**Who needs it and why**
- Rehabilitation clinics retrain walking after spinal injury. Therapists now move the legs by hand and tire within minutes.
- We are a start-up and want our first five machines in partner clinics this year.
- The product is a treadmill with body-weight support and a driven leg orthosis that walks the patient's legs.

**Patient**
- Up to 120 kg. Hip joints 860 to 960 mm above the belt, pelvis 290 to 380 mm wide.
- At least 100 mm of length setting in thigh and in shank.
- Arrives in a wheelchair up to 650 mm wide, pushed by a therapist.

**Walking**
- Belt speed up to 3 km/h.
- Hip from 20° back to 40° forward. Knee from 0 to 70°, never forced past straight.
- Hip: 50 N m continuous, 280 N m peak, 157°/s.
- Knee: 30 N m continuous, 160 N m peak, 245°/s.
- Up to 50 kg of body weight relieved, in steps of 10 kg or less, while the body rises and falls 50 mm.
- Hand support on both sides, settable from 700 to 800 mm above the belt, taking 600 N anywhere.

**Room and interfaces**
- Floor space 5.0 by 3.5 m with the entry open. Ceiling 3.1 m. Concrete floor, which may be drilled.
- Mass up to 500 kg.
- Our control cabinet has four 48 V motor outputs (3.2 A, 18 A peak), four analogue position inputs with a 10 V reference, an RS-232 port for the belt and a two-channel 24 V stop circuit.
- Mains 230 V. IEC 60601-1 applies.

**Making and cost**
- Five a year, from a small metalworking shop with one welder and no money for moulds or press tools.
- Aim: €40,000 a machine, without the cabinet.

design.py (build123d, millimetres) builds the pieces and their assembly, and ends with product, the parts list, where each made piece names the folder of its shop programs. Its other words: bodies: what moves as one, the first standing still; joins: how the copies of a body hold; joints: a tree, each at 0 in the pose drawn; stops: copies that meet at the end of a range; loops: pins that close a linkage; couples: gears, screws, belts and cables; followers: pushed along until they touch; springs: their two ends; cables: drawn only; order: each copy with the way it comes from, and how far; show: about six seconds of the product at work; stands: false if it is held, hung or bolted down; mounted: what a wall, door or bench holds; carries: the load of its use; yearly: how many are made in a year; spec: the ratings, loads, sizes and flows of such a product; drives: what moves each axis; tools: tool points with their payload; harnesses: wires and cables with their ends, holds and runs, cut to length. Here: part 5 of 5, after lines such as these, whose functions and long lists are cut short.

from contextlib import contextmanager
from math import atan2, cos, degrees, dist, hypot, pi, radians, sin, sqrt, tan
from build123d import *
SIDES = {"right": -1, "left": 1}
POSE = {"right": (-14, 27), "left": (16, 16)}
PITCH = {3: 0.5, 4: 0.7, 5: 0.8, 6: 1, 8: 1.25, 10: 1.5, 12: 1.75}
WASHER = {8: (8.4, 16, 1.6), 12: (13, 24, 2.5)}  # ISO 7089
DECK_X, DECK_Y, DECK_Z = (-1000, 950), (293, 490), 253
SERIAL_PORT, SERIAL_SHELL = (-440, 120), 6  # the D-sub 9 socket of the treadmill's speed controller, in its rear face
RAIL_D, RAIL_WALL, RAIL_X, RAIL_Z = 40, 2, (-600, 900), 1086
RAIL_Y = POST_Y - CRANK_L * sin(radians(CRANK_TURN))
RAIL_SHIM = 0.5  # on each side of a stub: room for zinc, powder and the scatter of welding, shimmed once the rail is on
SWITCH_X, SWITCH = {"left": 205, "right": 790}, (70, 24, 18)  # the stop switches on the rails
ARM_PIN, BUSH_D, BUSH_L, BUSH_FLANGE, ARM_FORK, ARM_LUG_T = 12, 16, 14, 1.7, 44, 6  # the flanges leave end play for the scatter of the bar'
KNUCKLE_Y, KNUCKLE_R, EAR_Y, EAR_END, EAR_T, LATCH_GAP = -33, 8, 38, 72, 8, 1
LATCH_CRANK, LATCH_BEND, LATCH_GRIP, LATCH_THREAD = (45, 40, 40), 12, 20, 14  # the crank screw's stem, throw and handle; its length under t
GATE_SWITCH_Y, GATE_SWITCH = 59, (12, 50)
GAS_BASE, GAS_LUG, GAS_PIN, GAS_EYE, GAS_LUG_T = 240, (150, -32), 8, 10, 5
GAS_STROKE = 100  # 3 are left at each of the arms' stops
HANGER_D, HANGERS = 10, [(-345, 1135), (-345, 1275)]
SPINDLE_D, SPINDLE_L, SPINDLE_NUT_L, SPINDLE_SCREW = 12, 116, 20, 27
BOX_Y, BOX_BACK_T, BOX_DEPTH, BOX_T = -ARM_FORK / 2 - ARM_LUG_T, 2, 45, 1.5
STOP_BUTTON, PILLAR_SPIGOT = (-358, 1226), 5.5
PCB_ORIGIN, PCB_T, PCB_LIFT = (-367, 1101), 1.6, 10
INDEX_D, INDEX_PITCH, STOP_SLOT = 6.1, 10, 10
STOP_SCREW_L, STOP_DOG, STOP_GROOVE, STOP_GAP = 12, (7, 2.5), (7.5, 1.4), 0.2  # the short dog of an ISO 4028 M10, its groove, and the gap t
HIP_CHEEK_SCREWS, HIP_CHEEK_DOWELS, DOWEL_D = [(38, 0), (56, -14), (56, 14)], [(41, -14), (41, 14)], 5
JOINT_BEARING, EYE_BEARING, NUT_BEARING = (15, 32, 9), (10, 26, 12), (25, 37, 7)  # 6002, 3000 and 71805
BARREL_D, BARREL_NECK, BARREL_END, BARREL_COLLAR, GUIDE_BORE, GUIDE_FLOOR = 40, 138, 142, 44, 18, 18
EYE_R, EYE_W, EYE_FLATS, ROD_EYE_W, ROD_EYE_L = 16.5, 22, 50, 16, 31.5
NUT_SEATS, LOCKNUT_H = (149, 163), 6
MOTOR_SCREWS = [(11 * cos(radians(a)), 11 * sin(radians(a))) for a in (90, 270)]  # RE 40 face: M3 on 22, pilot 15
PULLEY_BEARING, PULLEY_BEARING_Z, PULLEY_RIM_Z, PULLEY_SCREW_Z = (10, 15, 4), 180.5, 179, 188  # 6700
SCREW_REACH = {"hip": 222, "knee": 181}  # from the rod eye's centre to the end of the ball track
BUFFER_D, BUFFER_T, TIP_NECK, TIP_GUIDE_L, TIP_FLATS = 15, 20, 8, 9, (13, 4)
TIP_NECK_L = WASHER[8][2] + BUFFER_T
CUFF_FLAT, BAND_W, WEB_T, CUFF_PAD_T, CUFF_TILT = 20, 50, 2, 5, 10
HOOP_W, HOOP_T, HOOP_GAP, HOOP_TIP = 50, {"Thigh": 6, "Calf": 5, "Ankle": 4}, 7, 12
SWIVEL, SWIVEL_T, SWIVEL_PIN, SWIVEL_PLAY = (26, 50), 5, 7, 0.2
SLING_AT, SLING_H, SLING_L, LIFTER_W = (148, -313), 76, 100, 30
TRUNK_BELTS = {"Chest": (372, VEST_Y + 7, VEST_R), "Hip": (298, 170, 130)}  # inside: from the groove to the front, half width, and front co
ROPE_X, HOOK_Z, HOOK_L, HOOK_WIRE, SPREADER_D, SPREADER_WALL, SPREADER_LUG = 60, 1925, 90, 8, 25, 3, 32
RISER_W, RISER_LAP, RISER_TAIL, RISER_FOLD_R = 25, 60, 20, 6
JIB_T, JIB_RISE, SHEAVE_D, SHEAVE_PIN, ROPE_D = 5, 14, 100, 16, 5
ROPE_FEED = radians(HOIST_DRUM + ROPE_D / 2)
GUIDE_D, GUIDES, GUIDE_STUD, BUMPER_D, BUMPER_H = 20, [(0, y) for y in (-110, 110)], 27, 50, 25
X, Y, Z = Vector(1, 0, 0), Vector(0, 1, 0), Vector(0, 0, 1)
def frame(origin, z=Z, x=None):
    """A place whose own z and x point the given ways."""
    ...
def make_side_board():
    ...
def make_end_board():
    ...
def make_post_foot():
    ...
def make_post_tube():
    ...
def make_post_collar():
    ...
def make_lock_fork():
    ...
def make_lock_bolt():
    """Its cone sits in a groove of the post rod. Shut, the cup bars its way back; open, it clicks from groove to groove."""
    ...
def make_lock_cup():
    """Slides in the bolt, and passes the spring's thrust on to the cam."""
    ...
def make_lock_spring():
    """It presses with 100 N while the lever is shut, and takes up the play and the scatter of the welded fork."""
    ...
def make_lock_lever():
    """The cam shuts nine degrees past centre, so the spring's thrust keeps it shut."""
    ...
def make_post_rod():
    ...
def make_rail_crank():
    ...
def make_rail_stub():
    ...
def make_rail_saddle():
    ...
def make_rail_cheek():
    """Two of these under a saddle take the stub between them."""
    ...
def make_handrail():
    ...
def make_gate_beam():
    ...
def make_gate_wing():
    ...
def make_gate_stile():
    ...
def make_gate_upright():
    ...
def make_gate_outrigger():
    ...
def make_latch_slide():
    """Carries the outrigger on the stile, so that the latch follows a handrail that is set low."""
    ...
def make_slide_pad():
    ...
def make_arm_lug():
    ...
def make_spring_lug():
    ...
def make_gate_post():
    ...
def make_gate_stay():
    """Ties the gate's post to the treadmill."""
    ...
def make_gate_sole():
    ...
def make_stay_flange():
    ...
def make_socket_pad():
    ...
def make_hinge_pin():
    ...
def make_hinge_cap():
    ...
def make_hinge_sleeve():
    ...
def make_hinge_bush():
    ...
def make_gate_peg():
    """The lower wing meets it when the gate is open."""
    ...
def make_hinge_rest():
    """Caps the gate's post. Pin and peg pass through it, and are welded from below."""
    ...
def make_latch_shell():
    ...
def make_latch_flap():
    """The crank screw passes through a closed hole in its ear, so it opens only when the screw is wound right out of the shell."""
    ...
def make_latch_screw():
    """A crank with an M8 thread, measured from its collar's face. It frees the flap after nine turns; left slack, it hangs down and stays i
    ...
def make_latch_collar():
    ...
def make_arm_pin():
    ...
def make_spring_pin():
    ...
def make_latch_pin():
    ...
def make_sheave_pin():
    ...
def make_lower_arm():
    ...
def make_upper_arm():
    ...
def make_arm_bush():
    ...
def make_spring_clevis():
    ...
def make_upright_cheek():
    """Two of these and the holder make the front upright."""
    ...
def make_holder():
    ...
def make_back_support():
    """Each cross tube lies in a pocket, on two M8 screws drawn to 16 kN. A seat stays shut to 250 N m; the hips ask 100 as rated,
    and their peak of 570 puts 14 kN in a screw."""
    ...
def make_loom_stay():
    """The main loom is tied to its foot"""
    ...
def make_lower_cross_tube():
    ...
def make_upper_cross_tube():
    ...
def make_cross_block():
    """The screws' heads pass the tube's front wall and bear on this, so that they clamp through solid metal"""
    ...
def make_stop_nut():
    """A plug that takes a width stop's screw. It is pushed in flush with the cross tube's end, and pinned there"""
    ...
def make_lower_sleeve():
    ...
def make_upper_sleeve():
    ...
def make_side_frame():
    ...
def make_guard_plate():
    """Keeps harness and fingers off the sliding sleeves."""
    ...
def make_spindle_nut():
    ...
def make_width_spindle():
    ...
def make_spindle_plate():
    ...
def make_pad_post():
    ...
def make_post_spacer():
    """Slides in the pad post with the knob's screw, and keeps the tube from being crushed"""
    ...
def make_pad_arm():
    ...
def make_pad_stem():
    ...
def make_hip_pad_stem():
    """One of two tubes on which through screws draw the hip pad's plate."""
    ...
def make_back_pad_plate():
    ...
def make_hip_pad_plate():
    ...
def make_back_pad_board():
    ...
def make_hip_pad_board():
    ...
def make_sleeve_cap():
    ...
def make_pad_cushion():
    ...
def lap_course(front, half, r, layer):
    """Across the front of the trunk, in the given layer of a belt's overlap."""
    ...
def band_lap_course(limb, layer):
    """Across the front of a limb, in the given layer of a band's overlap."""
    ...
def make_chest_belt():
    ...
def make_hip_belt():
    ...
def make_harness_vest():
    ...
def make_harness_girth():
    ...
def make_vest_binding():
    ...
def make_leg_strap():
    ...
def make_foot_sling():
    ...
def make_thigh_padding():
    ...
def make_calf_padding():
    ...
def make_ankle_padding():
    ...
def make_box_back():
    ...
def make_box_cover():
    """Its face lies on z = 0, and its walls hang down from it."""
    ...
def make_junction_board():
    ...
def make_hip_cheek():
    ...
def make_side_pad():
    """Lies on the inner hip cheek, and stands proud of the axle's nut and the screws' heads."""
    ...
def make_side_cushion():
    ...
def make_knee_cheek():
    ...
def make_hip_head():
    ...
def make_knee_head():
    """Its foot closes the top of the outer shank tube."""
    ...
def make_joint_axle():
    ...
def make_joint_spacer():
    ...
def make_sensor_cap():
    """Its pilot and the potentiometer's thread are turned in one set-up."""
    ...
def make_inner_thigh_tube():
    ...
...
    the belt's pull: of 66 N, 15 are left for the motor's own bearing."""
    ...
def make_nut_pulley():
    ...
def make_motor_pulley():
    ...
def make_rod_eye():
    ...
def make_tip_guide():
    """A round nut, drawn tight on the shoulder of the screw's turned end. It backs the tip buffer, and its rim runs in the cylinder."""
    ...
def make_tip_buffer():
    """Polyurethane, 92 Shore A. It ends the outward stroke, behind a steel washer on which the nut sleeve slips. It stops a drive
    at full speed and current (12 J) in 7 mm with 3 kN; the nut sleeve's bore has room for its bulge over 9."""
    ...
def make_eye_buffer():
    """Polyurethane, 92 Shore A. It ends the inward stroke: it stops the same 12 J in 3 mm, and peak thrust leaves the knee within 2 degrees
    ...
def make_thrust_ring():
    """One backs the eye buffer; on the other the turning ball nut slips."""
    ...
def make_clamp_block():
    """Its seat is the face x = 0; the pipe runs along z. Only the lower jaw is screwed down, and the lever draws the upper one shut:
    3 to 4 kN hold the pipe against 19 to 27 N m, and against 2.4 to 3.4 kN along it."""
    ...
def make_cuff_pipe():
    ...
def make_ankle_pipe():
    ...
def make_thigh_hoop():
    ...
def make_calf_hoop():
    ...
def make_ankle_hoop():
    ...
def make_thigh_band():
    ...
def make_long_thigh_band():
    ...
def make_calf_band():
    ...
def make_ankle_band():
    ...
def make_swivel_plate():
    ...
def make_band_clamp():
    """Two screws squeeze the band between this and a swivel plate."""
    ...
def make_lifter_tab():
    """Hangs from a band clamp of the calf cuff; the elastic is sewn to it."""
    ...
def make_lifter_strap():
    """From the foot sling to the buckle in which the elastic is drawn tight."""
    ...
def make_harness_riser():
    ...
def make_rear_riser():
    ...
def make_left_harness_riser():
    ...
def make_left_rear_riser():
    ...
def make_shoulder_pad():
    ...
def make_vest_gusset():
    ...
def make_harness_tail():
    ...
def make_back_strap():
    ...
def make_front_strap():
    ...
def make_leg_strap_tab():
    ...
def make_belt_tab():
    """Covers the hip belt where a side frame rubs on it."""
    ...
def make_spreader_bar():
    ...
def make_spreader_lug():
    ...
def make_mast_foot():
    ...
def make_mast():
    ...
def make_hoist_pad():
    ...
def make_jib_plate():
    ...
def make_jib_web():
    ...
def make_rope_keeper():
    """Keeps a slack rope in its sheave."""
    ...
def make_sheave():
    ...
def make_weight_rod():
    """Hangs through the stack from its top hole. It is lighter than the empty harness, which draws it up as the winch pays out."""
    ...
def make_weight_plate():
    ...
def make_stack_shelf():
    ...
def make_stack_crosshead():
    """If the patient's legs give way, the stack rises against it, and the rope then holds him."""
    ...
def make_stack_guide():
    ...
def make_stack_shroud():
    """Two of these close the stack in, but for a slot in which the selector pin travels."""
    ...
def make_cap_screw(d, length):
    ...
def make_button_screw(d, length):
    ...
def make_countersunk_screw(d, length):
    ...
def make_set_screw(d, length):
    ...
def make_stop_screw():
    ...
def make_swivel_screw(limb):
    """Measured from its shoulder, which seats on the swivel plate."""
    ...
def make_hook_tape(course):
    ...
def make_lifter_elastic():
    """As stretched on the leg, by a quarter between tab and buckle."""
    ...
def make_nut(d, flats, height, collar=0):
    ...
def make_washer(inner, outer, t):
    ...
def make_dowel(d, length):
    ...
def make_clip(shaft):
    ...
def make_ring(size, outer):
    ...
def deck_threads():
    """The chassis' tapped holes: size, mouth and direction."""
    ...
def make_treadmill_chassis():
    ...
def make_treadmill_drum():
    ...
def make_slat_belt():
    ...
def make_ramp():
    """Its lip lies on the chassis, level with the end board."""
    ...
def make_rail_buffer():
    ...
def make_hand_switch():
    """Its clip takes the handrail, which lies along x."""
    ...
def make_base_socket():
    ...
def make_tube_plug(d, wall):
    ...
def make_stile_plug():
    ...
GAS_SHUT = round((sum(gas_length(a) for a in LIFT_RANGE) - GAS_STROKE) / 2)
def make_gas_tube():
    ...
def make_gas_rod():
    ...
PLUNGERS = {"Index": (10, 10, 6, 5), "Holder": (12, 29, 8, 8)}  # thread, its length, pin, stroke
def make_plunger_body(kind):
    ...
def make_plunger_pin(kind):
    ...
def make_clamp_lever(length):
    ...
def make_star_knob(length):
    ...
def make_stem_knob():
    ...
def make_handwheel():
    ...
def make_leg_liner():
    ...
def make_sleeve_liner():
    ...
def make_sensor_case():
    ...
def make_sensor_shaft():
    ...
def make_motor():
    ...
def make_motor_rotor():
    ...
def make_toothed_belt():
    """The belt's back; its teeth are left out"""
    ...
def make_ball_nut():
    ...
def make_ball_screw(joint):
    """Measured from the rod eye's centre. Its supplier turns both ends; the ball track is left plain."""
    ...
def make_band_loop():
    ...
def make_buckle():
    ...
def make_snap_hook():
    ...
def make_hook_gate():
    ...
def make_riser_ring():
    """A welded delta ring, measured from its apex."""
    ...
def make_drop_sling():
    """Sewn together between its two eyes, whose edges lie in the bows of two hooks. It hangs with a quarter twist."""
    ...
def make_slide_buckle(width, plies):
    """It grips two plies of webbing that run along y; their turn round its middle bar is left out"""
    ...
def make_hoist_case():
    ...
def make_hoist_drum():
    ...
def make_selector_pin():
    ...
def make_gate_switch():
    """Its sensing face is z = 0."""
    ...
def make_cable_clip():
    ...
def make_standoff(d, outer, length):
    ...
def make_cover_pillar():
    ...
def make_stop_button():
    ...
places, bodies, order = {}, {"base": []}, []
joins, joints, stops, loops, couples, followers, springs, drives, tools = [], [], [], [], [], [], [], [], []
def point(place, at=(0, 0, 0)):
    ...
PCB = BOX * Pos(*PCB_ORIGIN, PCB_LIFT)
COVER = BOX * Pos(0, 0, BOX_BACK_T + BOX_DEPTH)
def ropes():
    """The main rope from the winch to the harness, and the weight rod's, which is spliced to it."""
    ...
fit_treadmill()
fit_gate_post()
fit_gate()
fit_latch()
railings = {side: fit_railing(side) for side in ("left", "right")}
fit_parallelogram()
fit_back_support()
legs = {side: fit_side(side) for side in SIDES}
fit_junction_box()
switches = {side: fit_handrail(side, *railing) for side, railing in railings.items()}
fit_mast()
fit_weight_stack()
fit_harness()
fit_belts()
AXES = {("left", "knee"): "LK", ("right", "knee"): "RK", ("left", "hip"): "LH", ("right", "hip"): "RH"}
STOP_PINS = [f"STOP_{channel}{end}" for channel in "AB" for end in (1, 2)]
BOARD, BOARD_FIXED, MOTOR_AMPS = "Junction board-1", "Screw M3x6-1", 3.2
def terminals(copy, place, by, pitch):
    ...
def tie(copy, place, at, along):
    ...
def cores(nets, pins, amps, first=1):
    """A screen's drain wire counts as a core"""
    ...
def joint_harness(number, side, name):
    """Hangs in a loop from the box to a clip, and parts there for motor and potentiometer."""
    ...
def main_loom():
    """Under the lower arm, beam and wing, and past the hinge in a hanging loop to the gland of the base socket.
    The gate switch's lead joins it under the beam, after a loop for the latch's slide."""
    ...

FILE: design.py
def switch_cord(side):
    """Along the handrail, turning to its outside, and from its front end down to the floor."""
    s, (switch, clip, rail) = SIDES[side], switches[side]
    first, last = 90, RAIL_X[1] - 20 - SWITCH_X[side]
    count = (last - first) // 140
    pitch = (last - first) / max(count, 1)
    holds = {f"tie {k + 1}": tie(rail, clip * Rot(min(45 * k, 90), 0, 0), (first + k * pitch, 0, -RAIL_D / 2 - 3), X) for k in range(count + 1)}
    along = [step for name in holds for step in (round(pitch + 2), name)][1:]
    nets = [f"{side.upper()}_{net}" for net in STOP_PINS]
    return {
        "name": f"{side} switch cord".capitalize(),
        "ends": {"switch": {"on": switch, "by": "lead", "at": point(clip, (SWITCH[0] / 2, 0, -(RAIL_D + SWITCH[2]) / 2)), "out": [1, 0, 0]},
                 "cabinet": {"by": "open", "at": [DECK_X[1] + 680, s * RAIL_Y, 4], "out": [-1, 0, 0]}},
        "holds": holds,
        "runs": [["switch", 56, *along, 1480, "cabinet"]],
        "cables": [{"kind": "4x0.25 cable, grey", "d": 4.6, "from": "switch", "to": "cabinet", "cores": cores(nets, range(1, 5), 0.2)}],
    }


STOP_LEAD = {
    "name": "Stop button lead",
    "after": BOARD_FIXED,
    "ends": {"board": {"board": BOARD, "ref": "J7"}, "button": terminals("Stop button-1", COVER * frame((*STOP_BUTTON, BOX_T - 24), -Z), "solder", 3.5)},
    "runs": [["board", 115, point(PCB, (-5, 95, 25)), point(PCB, (-22, 115, 15)), point(PCB, (-5, 125, 0)), "button"]],
    "wires": [[net, f"board.{k}", f"button.{k}", "AWG24 red" if k < 3 else "AWG24 orange", 0.2] for k, net in enumerate(STOP_PINS, 1)],
}
TREADMILL_CORD = {
    "name": "Treadmill cord",
    "ends": {"treadmill": {"on": "Treadmill chassis-1", "by": "lead", "at": [DECK_X[0], -440, 60], "out": [-1, 0, 0]}, "cabinet": {"by": "open", "at": [DECK_X[0] - 350, -540, 5], "out": [1, 0, 0]}},
    "runs": [["treadmill", 385, "cabinet"]],
    "cables": [{"kind": "3x1.5 cable", "d": 8, "from": "treadmill", "to": "cabinet", "cores": [["L", "1", "1", "brown", 5], ["N", "2", "2", "blue", 5], ["PE", "3", "3", "green-yellow", 0]]}],
}
TREADMILL_LINK = {
    "name": "Treadmill serial link",
    "ends": {"treadmill": {"on": "Treadmill chassis-1", "by": "D-sub 9", "at": [DECK_X[0] - SERIAL_SHELL, *SERIAL_PORT], "out": [-1, 0, 0], "row": [0, 1, 0]},
             "cabinet": {"by": "open", "at": [DECK_X[0] - 450, -500, 4], "out": [1, 0, 0]}},
    "runs": [["treadmill", 445, "cabinet"]],
    "cables": [{"kind": "3x0.25 screened cable, grey", "d": 5, "from": "treadmill", "to": "cabinet",  # RS-232
                "cores": [["BELT_SPEED", "2", "2", "white", 0.01], ["BELT_COMMAND", "3", "3", "brown", 0.01], ["BELT_GND", "5", "5", "green", 0.01]]}],
}
harnesses = [*[joint_harness(k, *joint_name) for k, joint_name in enumerate(AXES, 1)], main_loom(), *map(switch_cord, SIDES), STOP_LEAD, TREADMILL_CORD, TREADMILL_LINK]

# ---- Materials and finishes
ALUMINIUM, SHEET, STEEL, STAINLESS = "aluminium 6061-T6", "aluminium 5052-H32", "mild steel S235", "stainless steel 303"
WHITE, BLUE, BLACK, PALE = "#f1f1e8 paint", "#2f3f9a fabric", "#16181a fabric", "#c4ccc8 fabric"
MADE = {
    (STEEL, WHITE): ["Post foot", "Post tube", "Post collar", "Lock fork", "Rail cheek", "Rail saddle", "Handrail", "Gate beam", "Gate wing", "Gate stile", "Gate upright", "Gate outrigger",
                     "Arm lug", "Spring lug", "Hinge sleeve", "Latch shell", "Latch flap", "Latch slide", "Slide pad", "Gate post", "Gate stay", "Gate sole", "Stay flange", "Socket pad",
                     "Hinge rest", "Hinge pin", "Hinge cap", "Gate peg", "Mast foot", "Mast", "Jib plate", "Jib web", "Rope keeper", "Hoist pad", "Stack shelf", "Stack crosshead"],
    (STEEL, "zinc steel"): ["Post rod", "Rail crank", "Rail stub", "Spreader bar", "Spreader lug", "Weight rod", "Stack guide"],
    (STEEL, "dark grey paint"): ["Weight plate"],
    (STAINLESS, "stainless steel"): ["Lock bolt", "Lock cup", "Arm pin", "Spring pin", "Latch pin", "Sheave pin", "Width spindle", "Joint spacer", "Pivot spacer", "Lever spacer", "Sleeve locknut", "Bearing spacer", "Motor nose"],
    ("alloy steel 42CrMo4", "steel"): ["Joint axle", "Pivot bolt", "Lever bolt", "Nut sleeve"],
    ("alloy steel 42CrMo4", "zinc steel"): ["Cuff pipe", "Ankle pipe"],
    ("stainless steel 304", "stainless steel"): ["Band clamp", "Latch screw", "Latch collar"],
    ("spring steel", "steel"): ["Lock spring"],
    ("phosphor bronze", "bronze"): ["Arm bush", "Spindle nut", "Tip guide", "Thrust ring"],
    (ALUMINIUM, WHITE): ["Lock lever", "Upper arm", "Lower arm", "Upright cheek", "Holder"],
    (ALUMINIUM, "aluminium"): ["Spring clevis", "Back support", "Upper cross tube", "Lower cross tube", "Upper sleeve", "Lower sleeve", "Side frame", "Spindle plate", "Pad post", "Post spacer", "Pad arm",
                               "Pad stem", "Hip pad stem", "Hip cheek", "Knee cheek", "Hip head", "Knee head", "Sensor cap", "Inner thigh tube", "Inner shank tube", "Outer thigh tube",
                               "Outer shank tube", "Drive anchor", "Hip lever", "Thigh bracket", "Shank bracket", "Lock pad", "Cuff flag", "Guide cylinder", "Long guide cylinder", "Housing cap", "Nut housing",
                               "Nut pulley", "Motor pulley", "Guard plate", "Loom stay", "Cross block", "Stop nut", "Back pad plate", "Hip pad plate", "Sleeve cap"],
    ("aluminium 7075-T6", "aluminium"): ["Rod eye"],
    (ALUMINIUM, "#1c1e1c paint"): ["Clamp block", "Swivel plate", "Thigh hoop", "Calf hoop", "Ankle hoop"],
    (SHEET, WHITE): ["Box back", "Box cover", "Stack shroud"],
    ("plywood", "maple"): ["Side board", "End board", "Back pad board"],
    ("plywood", "walnut"): ["Hip pad board"],
    ("PA12", "#b9bcbe plastic"): ["Belt hood"],
    ("acetal (POM)", "black plastic"): ["Sheave", "Hinge bush"],
    ("TPU", "black rubber"): ["Tip buffer", "Eye buffer"],
    ("rubber NBR", "black rubber"): ["Side pad"],
    ("foam", BLACK): ["Pad cushion", "Side cushion", "Thigh padding", "Calf padding", "Ankle padding"],
    ("foam", PALE): ["Shoulder pad"],
    ("fabric", BLUE): ["Chest belt", "Belt tab", "Long thigh band", "Thigh band", "Calf band", "Ankle band"],
    ("fabric", "#5b86a8 fabric"): ["Vest binding"],
    ("fabric", BLACK): ["Harness vest", "Chest girth", "Front strap", "Rear riser", "Left rear riser", "Leg strap", "Leg strap tab", "Hip belt", "Foot sling", "Lifter strap", "Lifter tab"],
    ("fabric", "#c9a81c fabric"): ["Harness girth", "Harness tail"],
    ("fabric", PALE): ["Harness riser", "Left harness riser", "Back strap", "Vest gusset"],
    ("FR4", "green plastic"): ["Junction board"],
}


def thread(male, d, start, end, pitch=None):
    """A thread between two points, or between two heights on the piece's z axis."""
    start, end = ([0, 0, v] if isinstance(v, (int, float)) else list(v) for v in (start, end))
    return {"male": male, "d": d, "pitch": pitch or PITCH[d], "from": start, "to": end}


def unit(name, finish, grams, *threads, material="steel"):
    return {"bought": name, "finish": finish, "material": material, "grams": grams, **({"threads": list(threads)} if threads else {})}


TREADMILL = "slat belt treadmill 230 V 1100 W with drive motor, speed controller and RS-232 port, running surface 1650 x 580"
MOTOR = "brushed DC motor RE 40, 48 V 150 W"
SENSOR = "conductive plastic potentiometer 5 k, 22 mm, shaft 6"
GAS_SPRING = f"gas spring 10/22, 800 N extended, stroke {GAS_STROKE}, {GAS_SHUT + GAS_STROKE} long, eyes 8"  # at working height it gives 990 N, and on a lever of 143 carries 32 kg at the arms' ends
WINCH = "hand winch 300 kg with load brake"
INDEX, HOLDER_LOCK = "spring indexing plunger M10, pin 6", "spring indexing plunger M12, pin 8"
BALL_SCREW = {name: f"ball screw 12 x 4 with flanged nut SFU1204 and wipers, track {reach - ROD_EYE_L} long, ends turned" for name, reach in SCREW_REACH.items()}

pieces = {name: {"folder": name.lower().replace(" ", "_"), "material": material, "finish": finish} for (material, finish), names in MADE.items() for name in names}
pieces["Chest girth"]["folder"] = pieces["Harness girth"]["folder"]
pieces["Nut sleeve"]["threads"] = [thread(True, 24, BARREL_END + 1, NUT_SEATS[0], 1)]
pieces["Sleeve locknut"]["threads"] = [thread(False, 24, 0, LOCKNUT_H, 1)]
pieces["Latch screw"]["threads"] = [thread(True, 8, -LATCH_GRIP, LATCH_THREAD - LATCH_GRIP)]
pieces["Latch shell"]["threads"] = [thread(False, 8, (-LATCH_GAP / 2, EAR_Y, 0), (-LATCH_GAP / 2 - EAR_T, EAR_Y, 0))]
pieces["Width spindle"]["threads"] = [thread(True, SPINDLE_D, -SPINDLE_L, -8)]
pieces["Spindle nut"]["threads"] = [thread(False, SPINDLE_D, -SPINDLE_NUT_L / 2, SPINDLE_NUT_L / 2)]
for name in places:
    for word, standard in (("Screw ", "ISO4762"), ("Button screw ", "ISO7380"), ("Set screw ", "ISO4026"), ("Dowel ", "ISO2338"), ("Clip ", "DIN6799"), ("Locknut ", "ISO7040"),
                           ("Sunk screw ", "ISO10642"), ("Thin nut ", "ISO4035"), ("Washer ", "ISO7089")):
        if name.startswith(word):
            pieces[name] = {"bought": f"{standard} {name.removeprefix(word)}"}
pieces |= {
    "Countersunk screw": {"bought": "ISO10642 M6x30"},
    "Hanger pin": {"bought": "ISO2338 10x20"},
    "Nut M12": {"bought": "ISO4032 M12"},
    "Board standoff": {"bought": "STANDOFF M3x10"},
    "Set screw M10x12": unit("set screw M10 x 12 with dog point, ISO 4028", "blackened steel", 5, thread(True, STOP_SLOT, 0, STOP_DOG[1] - STOP_SCREW_L)),
    **{f"{limb} swivel screw": unit(f"shoulder screw M5, shoulder 7 x {t + 2 * SWIVEL_PLAY:g}", "stainless steel", 4, thread(True, 5, 0, -SWIVEL_T)) for limb, t in HOOP_T.items()},
    "Cover pillar": unit("press-in spacer M4 x 45", "aluminium", 6, thread(False, 4, BOX_BACK_T + BOX_DEPTH, BOX_BACK_T + BOX_DEPTH - 10), material="aluminium"),
    **{f"Joint bearing {part} ring": {"bought": "BEARING 6002"} for part in ("inner", "outer")},
    **{f"End bearing {part} ring": unit("double row ball bearing 3000-2RS, 10 x 26 x 12", "steel", grams) for part, grams in (("inner", 8), ("outer", 18))},
    **{f"Nut bearing {part} ring": unit("angular contact ball bearing 71805, 25 x 37 x 7", "steel", grams) for part, grams in (("inner", 8), ("outer", 13))},
    **{f"Pulley bearing {part} ring": unit("deep groove ball bearing 6700-2Z, 10 x 15 x 4", "steel", grams) for part, grams in (("inner", 0.7), ("outer", 1.2))},
    "Treadmill chassis": unit(TREADMILL, WHITE, 115000, *[thread(False, d, at, Vector(at) + along * 20) for d, at, along in deck_threads()]),
    "Treadmill drum": unit(TREADMILL, "steel", 7500),
    "Slat belt": unit(TREADMILL, "#20261c rubber", 40000, material="rubber"),
    "Ramp": unit("aluminium wheelchair ramp 2100 x 800, 300 kg, non-slip", "#20261c paint", 15000, material="aluminium"),
    "Rail buffer": unit("round rubber buffer 40 x 70", "black rubber", 100, material="rubber"),
    "Rail shim": unit("shim ring 8 x 14, 0.2 to 0.6 thick as the fork measures", "stainless steel", 0.4),
    "Hand switch": unit("hand stop switch with rail clip 40, latching, 2 NC, 24 V 3 A", "#7a1d16 plastic", 45, material="PA6"),
    "Base socket": unit("heavy-duty connector, 24 poles, surface housing", "grey paint", 260, material="aluminium"),
    "Rail plug": unit("ribbed tube plug 40", "white plastic", 8, material="LDPE"),
    "Spreader plug": unit("ribbed tube plug 25", "black plastic", 4, material="LDPE"),
    "Stile plug": unit("ribbed tube plug 40 x 40", "white plastic", 9, material="LDPE"),
    "Gas spring tube": unit(GAS_SPRING, "black paint", 190),
    "Gas spring rod": unit(GAS_SPRING, "chrome", 120),
    "Hoist case": unit(WINCH, "grey paint", 2600),
    "Hoist drum": unit(WINCH, "zinc steel", 1500),
    "Stack bumper": unit("rubber bumper for weight stacks, 50 x 20 x 25", "black rubber", 48, material="rubber"),
    "Selector pin": unit("magnetic selector pin for weight stacks, 10 x 105", "#d8432a plastic", 95),
    "Index plunger": unit(INDEX, "stainless steel", 10, thread(True, 10, 0, -PLUNGERS["Index"][1])),
    "Index plunger pin": unit(INDEX, "stainless steel", 15),
    "Holder plunger": unit(HOLDER_LOCK, "blackened steel", 28, thread(True, 12, 0, -PLUNGERS["Holder"][1])),
    "Holder plunger pin": unit(HOLDER_LOCK, "black plastic", 26),
    "Red clamp lever": unit("adjustable clamp lever M6 x 32, red", "#d8432a plastic", 32, thread(True, 6, 0, -32)),
    "Black clamp lever": unit("adjustable clamp lever M6 x 32, black", "black plastic", 32, thread(True, 6, 0, -32)),
    "Cable clip": unit("P-clip 8", "black plastic", 1, material="PA6"),
    "Gate switch": unit("inductive safety switch M12 x 1, flush, range 2, two outputs, 24 V 0.1 A", "stainless steel", 30, thread(True, 12, 0, GATE_SWITCH[1] - 8, 1)),
    "Gate switch nut": unit("panel nut M12 x 1", "stainless steel", 4, thread(False, 12, 0, 4, 1)),
    "Post knob": unit("star knob screw M8 x 25", "black plastic", 28, thread(True, 8, 0, -25)),
    "Pad knob": unit("star knob screw M8 x 45", "black plastic", 35, thread(True, 8, 0, -45)),
    "Stem knob": unit("star knob screw M6 x 16 with dog point", "black plastic", 12, thread(True, 6, 0, -13)),
    "Handwheel": unit("disc handwheel 48, bore 10", "black plastic", 45, thread(False, 5, (5, 0, 7), (11, 0, 7)), material="aluminium"),
    # Each slide is measured after welding, and lined with the thickness of tape that leaves it 0.1 to 0.2 of play.
    "Leg liner": unit("self-adhesive slide tape 65 wide, 0.1 to 0.8 thick as the slide measures", "white plastic", 3, material="PA6"),
    "Sleeve liner": unit("self-adhesive slide tape 155 wide, 0.1 to 0.8 thick as the slide measures", "white plastic", 7, material="PA6"),
    "Potentiometer": unit(SENSOR, "aluminium", 14, thread(True, 10, 0, -4, 0.75), material="aluminium"),
    "Potentiometer shaft": unit(SENSOR, "stainless steel", 5),
    "Motor": unit(MOTOR, "black paint", 360, *[thread(False, 3, (x, y, 0), (x, y, -6.5)) for x, y in MOTOR_SCREWS]),
    "Motor rotor": unit(MOTOR, "steel", 120),
    "Toothed belt": unit("toothed belt HTD 235-5M-9", "black rubber", 8, material="rubber"),
    **{f"{name.title()} ball nut": unit(BALL_SCREW[name], "steel", 110) for name in SCREW_REACH},
    **{f"{name.title()} ball screw": unit(BALL_SCREW[name], "steel", round(0.75 * (reach - 5)), thread(True, 8, -ROD_EYE_L, 12 - ROD_EYE_L), thread(True, 6, -reach - TIP_NECK_L, -reach - TIP_NECK_L - TIP_GUIDE_L))
       for name, reach in SCREW_REACH.items()},
    "Band loop": unit("steel strap loop 50", "chrome", 8),
    "Buckle": unit("side-release buckle 38", "black plastic", 14, material="acetal (POM)"),
    **{f"{name} hook tape": unit(f"sew-on hook tape 50 wide, {length} long", BLUE if name != "Hip" else BLACK, round(0.02 * length), material="fabric")
       for name, length in (("Chest", 290), ("Hip", 290), ("Thigh", 140), ("Calf", 120), ("Ankle", 75))},
    "Lifter elastic": unit("elastic webbing 30 x 2, cut 235 long, 20 N when stretched by a quarter", BLACK, 10, material="fabric"),
    "Lifter buckle": unit("clamp buckle 30 with sliding bar", "black plastic", 5, material="acetal (POM)"),
    "Riser buckle": unit("steel clamp buckle 25 with sliding bar, 12 kN", "blackened steel", 20),
    "Riser ring": unit("welded delta ring 6 x 60, 15 kN", "stainless steel", 42),
    "Drop sling": unit("sewn sling 16 x 140, 22 kN", BLACK, 14, material="fabric"),
    "Snap hook": unit("snap hook 8 x 100 with wire gate", "stainless steel", 75),
    "Hook gate": unit("snap hook 8 x 100 with wire gate", "stainless steel", 0.4) | {"flexible": True},
    "Stop button": unit("emergency stop button 16 mm, 2 NC, 24 V 3 A", "#d8302a plastic", 22, thread(True, 16, 0, -10, 1), material="PA6"),
    "Stop button nut": unit("panel nut M16 x 1", "black plastic", 2, thread(False, 16, 0, 4, 1), material="PA6"),
}

# One stride, as hip and knee flexion at each eighth; the left leg is half a stride ahead.
STRIDE = [(-10, 35), (14, 62), (27, 40), (25, 5), (19, 17), (6, 11), (-7, 5), (-15, 12)]


def walk(strides):
    steps = [{"move": {"lift": 6, "hoist": 105, "counterweight": -105 * ROPE_FEED}, "seconds": 0.6}]
    for k in range(8 * strides + 1):
        move = {"lift": 6 + 1.5 * (k % 4 in (1, 2)), "treadmill": -70 * (k + 1)}
        for side, phase in (("right", k), ("left", k + 4)):
            move |= {f"{side} {name}": angle - drawn for name, angle, drawn in zip(("hip", "knee"), STRIDE[phase % 8], POSE[side])}
        steps.append({"move": move, "seconds": 0.3, "steady": True})
    return steps


def copies(name, piece):
    return [place * piece for place in places[name]]


if __name__ == "__main__":
    assembly = Compound(children=[
        *copies("Treadmill chassis", make_treadmill_chassis()),  # Treadmill chassis
        *copies("Slat belt", make_slat_belt()),  # Slat belt
        *copies("Treadmill drum", make_treadmill_drum()),  # Treadmill drum
        *copies("End board", make_end_board()),  # End board
        *copies("Countersunk screw", make_countersunk_screw(6, 30)),  # Countersunk screw
        *copies("Ramp", make_ramp()),  # Ramp
        *copies("Hinge rest", make_hinge_rest()),  # Hinge rest
        *copies("Hinge pin", make_hinge_pin()),  # Hinge pin
        *copies("Gate peg", make_gate_peg()),  # Gate peg
        *copies("Gate post", make_gate_post()),  # Gate post
        *copies("Gate sole", make_gate_sole()),  # Gate sole
        *copies("Gate stay", make_gate_stay()),  # Gate stay
        *copies("Stay flange", make_stay_flange()),  # Stay flange
        *copies("Socket pad", make_socket_pad()),  # Socket pad
        *copies("Screw M10x30", make_cap_screw(10, 30)),  # Screw M10x30
        *copies("Base socket", make_base_socket()),  # Base socket
        *copies("Button screw M5x12", make_button_screw(5, 12)),  # Button screw M5x12
        *copies("Gate upright", make_gate_upright()),  # Gate upright
        *copies("Gate beam", make_gate_beam()),  # Gate beam
        *copies("Gate stile", make_gate_stile()),  # Gate stile
        *copies("Gate wing", make_gate_wing()),  # Gate wing
        *copies("Hinge sleeve", make_hinge_sleeve()),  # Hinge sleeve
        *copies("Arm lug", make_arm_lug()),  # Arm lug
        *copies("Spring lug", make_spring_lug()),  # Spring lug
        *copies("Hinge bush", make_hinge_bush()),  # Hinge bush
        *copies("Stile plug", make_stile_plug()),  # Stile plug
        *copies("Hinge cap", make_hinge_cap()),  # Hinge cap
        *copies("Screw M10x25", make_cap_screw(10, 25)),  # Screw M10x25
        *copies("Latch slide", make_latch_slide()),  # Latch slide
        *copies("Slide pad", make_slide_pad()),  # Slide pad
        *copies("Gate outrigger", make_gate_outrigger()),  # Gate outrigger
        *copies("Latch shell", make_latch_shell()),  # Latch shell
        *copies("Post knob", make_star_knob(25)),  # Post knob
        *copies("Screw M6x50", make_cap_screw(6, 50)),  # Screw M6x50
        *copies("Locknut M6", make_nut(6, 10, 5.2, 1.8)),  # Locknut M6
        *copies("Latch flap", make_latch_flap()),  # Latch flap
        *copies("Latch pin", make_latch_pin()),  # Latch pin
        *copies("Clip 6", make_clip(GAS_PIN)),  # Clip 6
        *copies("Latch screw", make_latch_screw()),  # Latch screw
        *copies("Latch collar", make_latch_collar()),  # Latch collar
        *copies("Gate switch", make_gate_switch()),  # Gate switch
        *copies("Gate switch nut", make_nut(12, 17, 4)),  # Gate switch nut
        *copies("Post foot", make_post_foot()),  # Post foot
        *copies("Post tube", make_post_tube()),  # Post tube
        *copies("Post collar", make_post_collar()),  # Post collar
        *copies("Lock fork", make_lock_fork()),  # Lock fork
        *copies("Rail buffer", make_rail_buffer()),  # Rail buffer
        *copies("Side board", make_side_board()),  # Side board
        *copies("Post rod", make_post_rod()),  # Post rod
        *copies("Rail crank", make_rail_crank()),  # Rail crank
        *copies("Rail stub", make_rail_stub()),  # Rail stub
        *copies("Lock bolt", make_lock_bolt()),  # Lock bolt
        *copies("Lock spring", make_lock_spring()),  # Lock spring
        *copies("Lock cup", make_lock_cup()),  # Lock cup
        *copies("Lock lever", make_lock_lever()),  # Lock lever
        *copies("Dowel 6x22", make_dowel(6, 22)),  # Dowel 6x22
        *copies("Upper arm", make_upper_arm()),  # Upper arm
        *copies("Arm bush", make_arm_bush()),  # Arm bush
        *copies("Spring clevis", make_spring_clevis()),  # Spring clevis
        *copies("Button screw M6x16", make_button_screw(6, 16)),  # Button screw M6x16
        *copies("Arm pin", make_arm_pin()),  # Arm pin
        *copies("Clip 9", make_clip(ARM_PIN)),  # Clip 9
        *copies("Lower arm", make_lower_arm()),  # Lower arm
        *copies("Gas spring tube", make_gas_tube()),  # Gas spring tube
        *copies("Gas spring rod", make_gas_rod()),  # Gas spring rod
        *copies("Spring pin", make_spring_pin()),  # Spring pin
        *copies("Holder", make_holder()),  # Holder
        *copies("Upright cheek", make_upright_cheek()),  # Upright cheek
        *copies("Box back", make_box_back()),  # Box back
        *copies("Board standoff", make_standoff(3, 4.2, PCB_LIFT)),  # Board standoff
        *copies("Cover pillar", make_cover_pillar()),  # Cover pillar
        *copies("Button screw M6x20", make_button_screw(6, 20)),  # Button screw M6x20
        *copies("Back support", make_back_support()),  # Back support
        *copies("Hanger pin", make_dowel(HANGER_D, 20)),  # Hanger pin
        *copies("Loom stay", make_loom_stay()),  # Loom stay
        *copies("Button screw M4x8", make_button_screw(4, 8)),  # Button screw M4x8
        *copies("Lower cross tube", make_lower_cross_tube()),  # Lower cross tube
        *copies("Cross block", make_cross_block()),  # Cross block
        *copies("Screw M8x45", make_cap_screw(8, 45)),  # Screw M8x45
        *copies("Upper cross tube", make_upper_cross_tube()),  # Upper cross tube
        *copies("Spindle nut", make_spindle_nut()),  # Spindle nut
        *copies("Dowel 4x8", make_dowel(4, 8)),  # Dowel 4x8
        *copies("Holder plunger", make_plunger_body("Holder")),  # Holder plunger
        *copies("Holder plunger pin", make_plunger_pin("Holder")),  # Holder plunger pin
        *copies("Pad post", make_pad_post()),  # Pad post
        *copies("Post spacer", make_post_spacer()),  # Post spacer
        *copies("Pad arm", make_pad_arm()),  # Pad arm
        *copies("Pad knob", make_star_knob(45)),  # Pad knob
        *copies("Pad stem", make_pad_stem()),  # Pad stem
        *copies("Back pad plate", make_back_pad_plate()),  # Back pad plate
        *copies("Stem knob", make_stem_knob()),  # Stem knob
        *copies("Hip pad stem", make_hip_pad_stem()),  # Hip pad stem
        *copies("Hip pad plate", make_hip_pad_plate()),  # Hip pad plate
        *copies("Screw M8x120", make_cap_screw(8, 120)),  # Screw M8x120
        *copies("Back pad board", make_back_pad_board()),  # Back pad board
        *copies("Pad cushion", make_pad_cushion()),  # Pad cushion
        *copies("Hip pad board", make_hip_pad_board()),  # Hip pad board
        *copies("Side frame", make_side_frame()),  # Side frame
        *copies("Lower sleeve", make_lower_sleeve()),  # Lower sleeve
        *copies("Sleeve liner", make_sleeve_liner()),  # Sleeve liner
        *copies("Upper sleeve", make_upper_sleeve()),  # Upper sleeve
        *copies("Guard plate", make_guard_plate()),  # Guard plate
        *copies("Dowel 5x45", make_dowel(DOWEL_D, 45)),  # Dowel 5x45
        *copies("Dowel 5x55", make_dowel(DOWEL_D, 55)),  # Dowel 5x55
        *copies("Drive anchor", make_drive_anchor()),  # Drive anchor
        *copies("Hip cheek", make_hip_cheek()),  # Hip cheek
        *copies("Button screw M6x25", make_button_screw(6, 25)),  # Button screw M6x25
        *copies("Stop nut", make_stop_nut()),  # Stop nut
        *copies("Sleeve cap", make_sleeve_cap()),  # Sleeve cap
        *copies("Screw M5x12", make_cap_screw(5, 12)),  # Screw M5x12
        *copies("Width spindle", make_width_spindle()),  # Width spindle
        *copies("Spindle plate", make_spindle_plate()),  # Spindle plate
        *copies("Handwheel", make_handwheel()),  # Handwheel
        *copies("Set screw M5x6", make_set_screw(5, 6)),  # Set screw M5x6
        *copies("Outer thigh tube", make_outer_thigh_tube()),  # Outer thigh tube
        *copies("Knee cheek", make_knee_cheek()),  # Knee cheek
        *copies("Thigh bracket", make_thigh_bracket()),  # Thigh bracket
        *copies("Cuff flag", make_cuff_flag()),  # Cuff flag
        *copies("Leg liner", make_leg_liner()),  # Leg liner
        *copies("Outer shank tube", make_outer_shank_tube()),  # Outer shank tube
        *copies("Knee head", make_knee_head()),  # Knee head
        *copies("Shank bracket", make_shank_bracket()),  # Shank bracket
        *copies("Lock pad", make_lock_pad()),  # Lock pad
        *copies("Joint spacer", make_joint_spacer()),  # Joint spacer
        *copies("Joint bearing outer ring", make_ring(JOINT_BEARING, outer=True)),  # Joint bearing outer ring
        *copies("Joint bearing inner ring", make_ring(JOINT_BEARING, outer=False)),  # Joint bearing inner ring
        *copies("Joint axle", make_joint_axle()),  # Joint axle
        *copies("Washer M12", make_washer(*WASHER[12])),  # Washer M12
        *copies("Thin nut M12", make_nut(12, 18, 6)),  # Thin nut M12
        *copies("Sensor cap", make_sensor_cap()),  # Sensor cap
        *copies("Screw M3x20", make_cap_screw(3, 20)),  # Screw M3x20
        *copies("Potentiometer", make_sensor_case()),  # Potentiometer
        *copies("Potentiometer shaft", make_sensor_shaft()),  # Potentiometer shaft
        *copies("Set screw M3x6", make_set_screw(3, 6)),  # Set screw M3x6
        *copies("Inner shank tube", make_inner_shank_tube()),  # Inner shank tube
        *copies("Index plunger", make_plunger_body("Index")),  # Index plunger
        *copies("Index plunger pin", make_plunger_pin("Index")),  # Index plunger pin
        *copies("Set screw M10x12", make_stop_screw()),  # Set screw M10x12
        *copies("Hip head", make_hip_head()),  # Hip head
        *copies("Inner thigh tube", make_inner_thigh_tube()),  # Inner thigh tube
        *copies("Hip lever", make_hip_lever()),  # Hip lever
        *copies("Screw M6x45", make_cap_screw(6, 45)),  # Screw M6x45
        *copies("Side pad", make_side_pad()),  # Side pad
        *copies("Side cushion", make_side_cushion()),  # Side cushion
        *copies("Nut housing", make_nut_housing()),  # Nut housing
        *copies("Nut bearing outer ring", make_ring(NUT_BEARING, outer=True)),  # Nut bearing outer ring
        *copies("Nut bearing inner ring", make_ring(NUT_BEARING, outer=False)),  # Nut bearing inner ring
        *copies("Bearing spacer", make_bearing_spacer()),  # Bearing spacer
        *copies("Nut sleeve", make_nut_sleeve()),  # Nut sleeve
        *copies("Sleeve locknut", make_sleeve_locknut()),  # Sleeve locknut
        *copies("Motor", make_motor()),  # Motor
        *copies("Motor rotor", make_motor_rotor()),  # Motor rotor
        *copies("Motor nose", make_motor_nose()),  # Motor nose
        *copies("Button screw M3x12", make_button_screw(3, 12)),  # Button screw M3x12
        *copies("Pulley bearing outer ring", make_ring(PULLEY_BEARING, outer=True)),  # Pulley bearing outer ring
        *copies("Pulley bearing inner ring", make_ring(PULLEY_BEARING, outer=False)),  # Pulley bearing inner ring
        *copies("Motor pulley", make_motor_pulley()),  # Motor pulley
        *copies("Nut pulley", make_nut_pulley()),  # Nut pulley
        *copies("Toothed belt", make_toothed_belt()),  # Toothed belt
        *copies("Hip ball nut", make_ball_nut()),  # Hip ball nut
        *copies("Hip ball screw", make_ball_screw("hip")),  # Hip ball screw
        *copies("Screw M4x25", make_cap_screw(4, 25)),  # Screw M4x25
        *copies("Tip guide", make_tip_guide()),  # Tip guide

        *copies("Tip buffer", make_tip_buffer()),  # Tip buffer
        *copies("Washer M8", make_washer(*WASHER[8])),  # Washer M8
        *copies("Belt hood", make_belt_hood()),  # Belt hood
        *copies("Screw M3x25", make_cap_screw(3, 25)),  # Screw M3x25
        *copies("Eye buffer", make_eye_buffer()),  # Eye buffer
        *copies("Thrust ring", make_thrust_ring()),  # Thrust ring
        *copies("Rod eye", make_rod_eye()),  # Rod eye
        *copies("Guide cylinder", make_guide_cylinder()),  # Guide cylinder
        *copies("Long guide cylinder", make_long_guide_cylinder()),  # Long guide cylinder
        *copies("Housing cap", make_housing_cap()),  # Housing cap
        *copies("Screw M4x12", make_cap_screw(4, 12)),  # Screw M4x12
        *copies("End bearing outer ring", make_ring(EYE_BEARING, outer=True)),  # End bearing outer ring
        *copies("End bearing inner ring", make_ring(EYE_BEARING, outer=False)),  # End bearing inner ring
        *copies("Pivot spacer", make_pivot_spacer()),  # Pivot spacer
        *copies("Pivot bolt", make_pivot_bolt()),  # Pivot bolt
        *copies("Locknut M8", make_nut(8, 13, 6.8, 2.4)),  # Locknut M8
        *copies("Lever spacer", make_lever_spacer()),  # Lever spacer
        *copies("Lever bolt", make_lever_bolt()),  # Lever bolt
        *copies("Knee ball nut", make_ball_nut()),  # Knee ball nut
        *copies("Knee ball screw", make_ball_screw("knee")),  # Knee ball screw
        *copies("Clamp block", make_clamp_block()),  # Clamp block
        *copies("Cuff pipe", make_cuff_pipe()),  # Cuff pipe
        *copies("Black clamp lever", make_clamp_lever(32)),  # Black clamp lever
        *copies("Thigh hoop", make_thigh_hoop()),  # Thigh hoop
        *copies("Band loop", make_band_loop()),  # Band loop
        *copies("Long thigh band", make_long_thigh_band()),  # Long thigh band
        *copies("Thigh hook tape", make_hook_tape(band_lap_course("Thigh", 1))),  # Thigh hook tape
        *copies("Band clamp", make_band_clamp()),  # Band clamp
        *copies("Swivel plate", make_swivel_plate()),  # Swivel plate
        *copies("Sunk screw M4x10", make_countersunk_screw(4, 10)),  # Sunk screw M4x10
        *copies("Thigh swivel screw", make_swivel_screw("Thigh")),  # Thigh swivel screw
        *copies("Red clamp lever", make_clamp_lever(32)),  # Red clamp lever
        *copies("Thigh padding", make_thigh_padding()),  # Thigh padding
        *copies("Ankle pipe", make_ankle_pipe()),  # Ankle pipe
        *copies("Ankle hoop", make_ankle_hoop()),  # Ankle hoop
        *copies("Ankle band", make_ankle_band()),  # Ankle band
        *copies("Ankle hook tape", make_hook_tape(band_lap_course("Ankle", 1))),  # Ankle hook tape
        *copies("Ankle swivel screw", make_swivel_screw("Ankle")),  # Ankle swivel screw
        *copies("Ankle padding", make_ankle_padding()),  # Ankle padding
        *copies("Calf hoop", make_calf_hoop()),  # Calf hoop
        *copies("Calf band", make_calf_band()),  # Calf band
        *copies("Calf hook tape", make_hook_tape(band_lap_course("Calf", 1))),  # Calf hook tape
        *copies("Lifter tab", make_lifter_tab()),  # Lifter tab
        *copies("Sunk screw M4x12", make_countersunk_screw(4, 12)),  # Sunk screw M4x12
        *copies("Calf swivel screw", make_swivel_screw("Calf")),  # Calf swivel screw
        *copies("Calf padding", make_calf_padding()),  # Calf padding
        *copies("Lifter elastic", make_lifter_elastic()),  # Lifter elastic
        *copies("Lifter buckle", make_slide_buckle(LIFTER_W, 2 * WEB_T)),  # Lifter buckle
        *copies("Lifter strap", make_lifter_strap()),  # Lifter strap
        *copies("Foot sling", make_foot_sling()),  # Foot sling
        *copies("Cable clip", make_cable_clip()),  # Cable clip
        *copies("Button screw M4x6", make_button_screw(4, 6)),  # Button screw M4x6
        *copies("Thigh band", make_thigh_band()),  # Thigh band
        *copies("Junction board", make_junction_board()),  # Junction board
        *copies("Screw M3x6", make_cap_screw(3, 6)),  # Screw M3x6
        *copies("Box cover", make_box_cover()),  # Box cover
        *copies("Stop button", make_stop_button()),  # Stop button
        *copies("Stop button nut", make_nut(16, 19, 4)),  # Stop button nut
        *copies("Handrail", make_handrail()),  # Handrail
        *copies("Rail saddle", make_rail_saddle()),  # Rail saddle
        *copies("Rail cheek", make_rail_cheek()),  # Rail cheek
        *copies("Rail shim", make_washer(8.1, 14, RAIL_SHIM)),  # Rail shim
        *copies("Button screw M8x50", make_button_screw(8, 50)),  # Button screw M8x50
        *copies("Rail plug", make_tube_plug(RAIL_D, RAIL_WALL)),  # Rail plug
        *copies("Hand switch", make_hand_switch()),  # Hand switch
        *copies("Mast foot", make_mast_foot()),  # Mast foot
        *copies("Mast", make_mast()),  # Mast
        *copies("Hoist pad", make_hoist_pad()),  # Hoist pad
        *copies("Stack shelf", make_stack_shelf()),  # Stack shelf
        *copies("Stack crosshead", make_stack_crosshead()),  # Stack crosshead
        *copies("Jib plate", make_jib_plate()),  # Jib plate
        *copies("Jib web", make_jib_web()),  # Jib web
        *copies("Rope keeper", make_rope_keeper()),  # Rope keeper
        *copies("Sheave", make_sheave()),  # Sheave
        *copies("Sheave pin", make_sheave_pin()),  # Sheave pin
        *copies("Clip 12", make_clip(SHEAVE_PIN)),  # Clip 12
        *copies("Hoist case", make_hoist_case()),  # Hoist case
        *copies("Hoist drum", make_hoist_drum()),  # Hoist drum
        *copies("Screw M8x16", make_cap_screw(8, 16)),  # Screw M8x16
        *copies("Stack bumper", make_washer(GUIDE_D, BUMPER_D, BUMPER_H)),  # Stack bumper
        *copies("Weight plate", make_weight_plate()),  # Weight plate
        *copies("Stack guide", make_stack_guide()),  # Stack guide
        *copies("Nut M12", make_nut(12, 18, 10.8)),  # Nut M12
        *copies("Weight rod", make_weight_rod()),  # Weight rod
        *copies("Selector pin", make_selector_pin()),  # Selector pin
        *copies("Stack shroud", make_stack_shroud()),  # Stack shroud
        *copies("Spreader bar", make_spreader_bar()),  # Spreader bar
        *copies("Spreader lug", make_spreader_lug()),  # Spreader lug
        *copies("Spreader plug", make_tube_plug(SPREADER_D, SPREADER_WALL)),  # Spreader plug
        *copies("Snap hook", make_snap_hook()),  # Snap hook
        *copies("Hook gate", make_hook_gate()),  # Hook gate
        *copies("Drop sling", make_drop_sling()),  # Drop sling
        *copies("Riser ring", make_riser_ring()),  # Riser ring
        *copies("Harness riser", make_harness_riser()),  # Harness riser
        *copies("Riser buckle", make_slide_buckle(RISER_W, 2 * WEB_T + 0.3)),  # Riser buckle
        *copies("Shoulder pad", make_shoulder_pad()),  # Shoulder pad
        *copies("Rear riser", make_rear_riser()),  # Rear riser
        *copies("Left harness riser", make_left_harness_riser()),  # Left harness riser
        *copies("Left rear riser", make_left_rear_riser()),  # Left rear riser
        *copies("Harness vest", make_harness_vest()),  # Harness vest
        *copies("Harness girth", make_harness_girth()),  # Harness girth
        *copies("Chest girth", make_harness_girth()),  # Chest girth
        *copies("Vest binding", make_vest_binding()),  # Vest binding
        *copies("Front strap", make_front_strap()),  # Front strap
        *copies("Buckle", make_buckle()),  # Buckle
        *copies("Harness tail", make_harness_tail()),  # Harness tail
        *copies("Leg strap", make_leg_strap()),  # Leg strap
        *copies("Leg strap tab", make_leg_strap_tab()),  # Leg strap tab
        *copies("Back strap", make_back_strap()),  # Back strap
        *copies("Vest gusset", make_vest_gusset()),  # Vest gusset
        *copies("Chest belt", make_chest_belt()),  # Chest belt
        *copies("Chest hook tape", make_hook_tape(lap_course(*TRUNK_BELTS["Chest"], 1))),  # Chest hook tape
        *copies("Hip belt", make_hip_belt()),  # Hip belt
        *copies("Hip hook tape", make_hook_tape(lap_course(*TRUNK_BELTS["Hip"], 1))),  # Hip hook tape
        *copies("Belt tab", make_belt_tab()),  # Belt tab
    ])

product = {
    "name": "Driven gait orthosis with treadmill and weight relief",
    "yearly": 5,
    "pieces": pieces,
    "bodies": bodies,
    "joins": joins,  # the other screws of the orthosis take a medium thread lock too, which is not listed
    "joints": joints,
    "stops": stops,
    "loops": loops,
    "couples": couples,
    "followers": followers,
    "springs": springs,
    "drives": drives,
    "tools": tools,
    # Rails, all from the control cabinet through the base socket:
    #   48 V, four current amplifiers of 3.2 A rated and 18 A peak: power loom, fuses F1 to F4 (5 A slow), one joint cable to each motor.
    #   10 V, 20 mA reference: signal loom, filter on the junction board, a screened lead in each joint cable to its potentiometer; the wipers return to four analogue inputs.
    #   24 V, 0.2 A stop loop of two channels: signal loom, junction board, stop button (two normally closed contacts). A safety relay compares them,
    #     and holds the contactors that feed the amplifiers and the treadmill.
    #     The patient's and the therapist's hand switch lie in series with it, each with two contacts and a cord of its own to the cabinet.
    #     The gate switch takes 24 V through the main loom, and its two outputs enable that relay only while the latch is shut.
    #   230 V, 5 A: the treadmill's own cord, from those contactors. The controller sets, ramps and reads the belt's speed over the serial link. There are no brakes and no fans.
    "cables": ropes(),
    "harnesses": harnesses,
    "order": order,
    "show": walk(2),
    "carries": [{"on": ["Spreader bar-1"], "newtons": 1200}],
    "stands": False,
    "mounted": ["Mast foot-1", "Treadmill chassis-1"],  # the mast is anchored to the floor; the treadmill only stands on its feet
    "spec": {"grams": 445000},  # an estimate: orthosis 21 kg, gate with post and linkage 48, treadmill 170, ramp 15, railing and boards 50, weight relief with its 60 kg stack 140
}
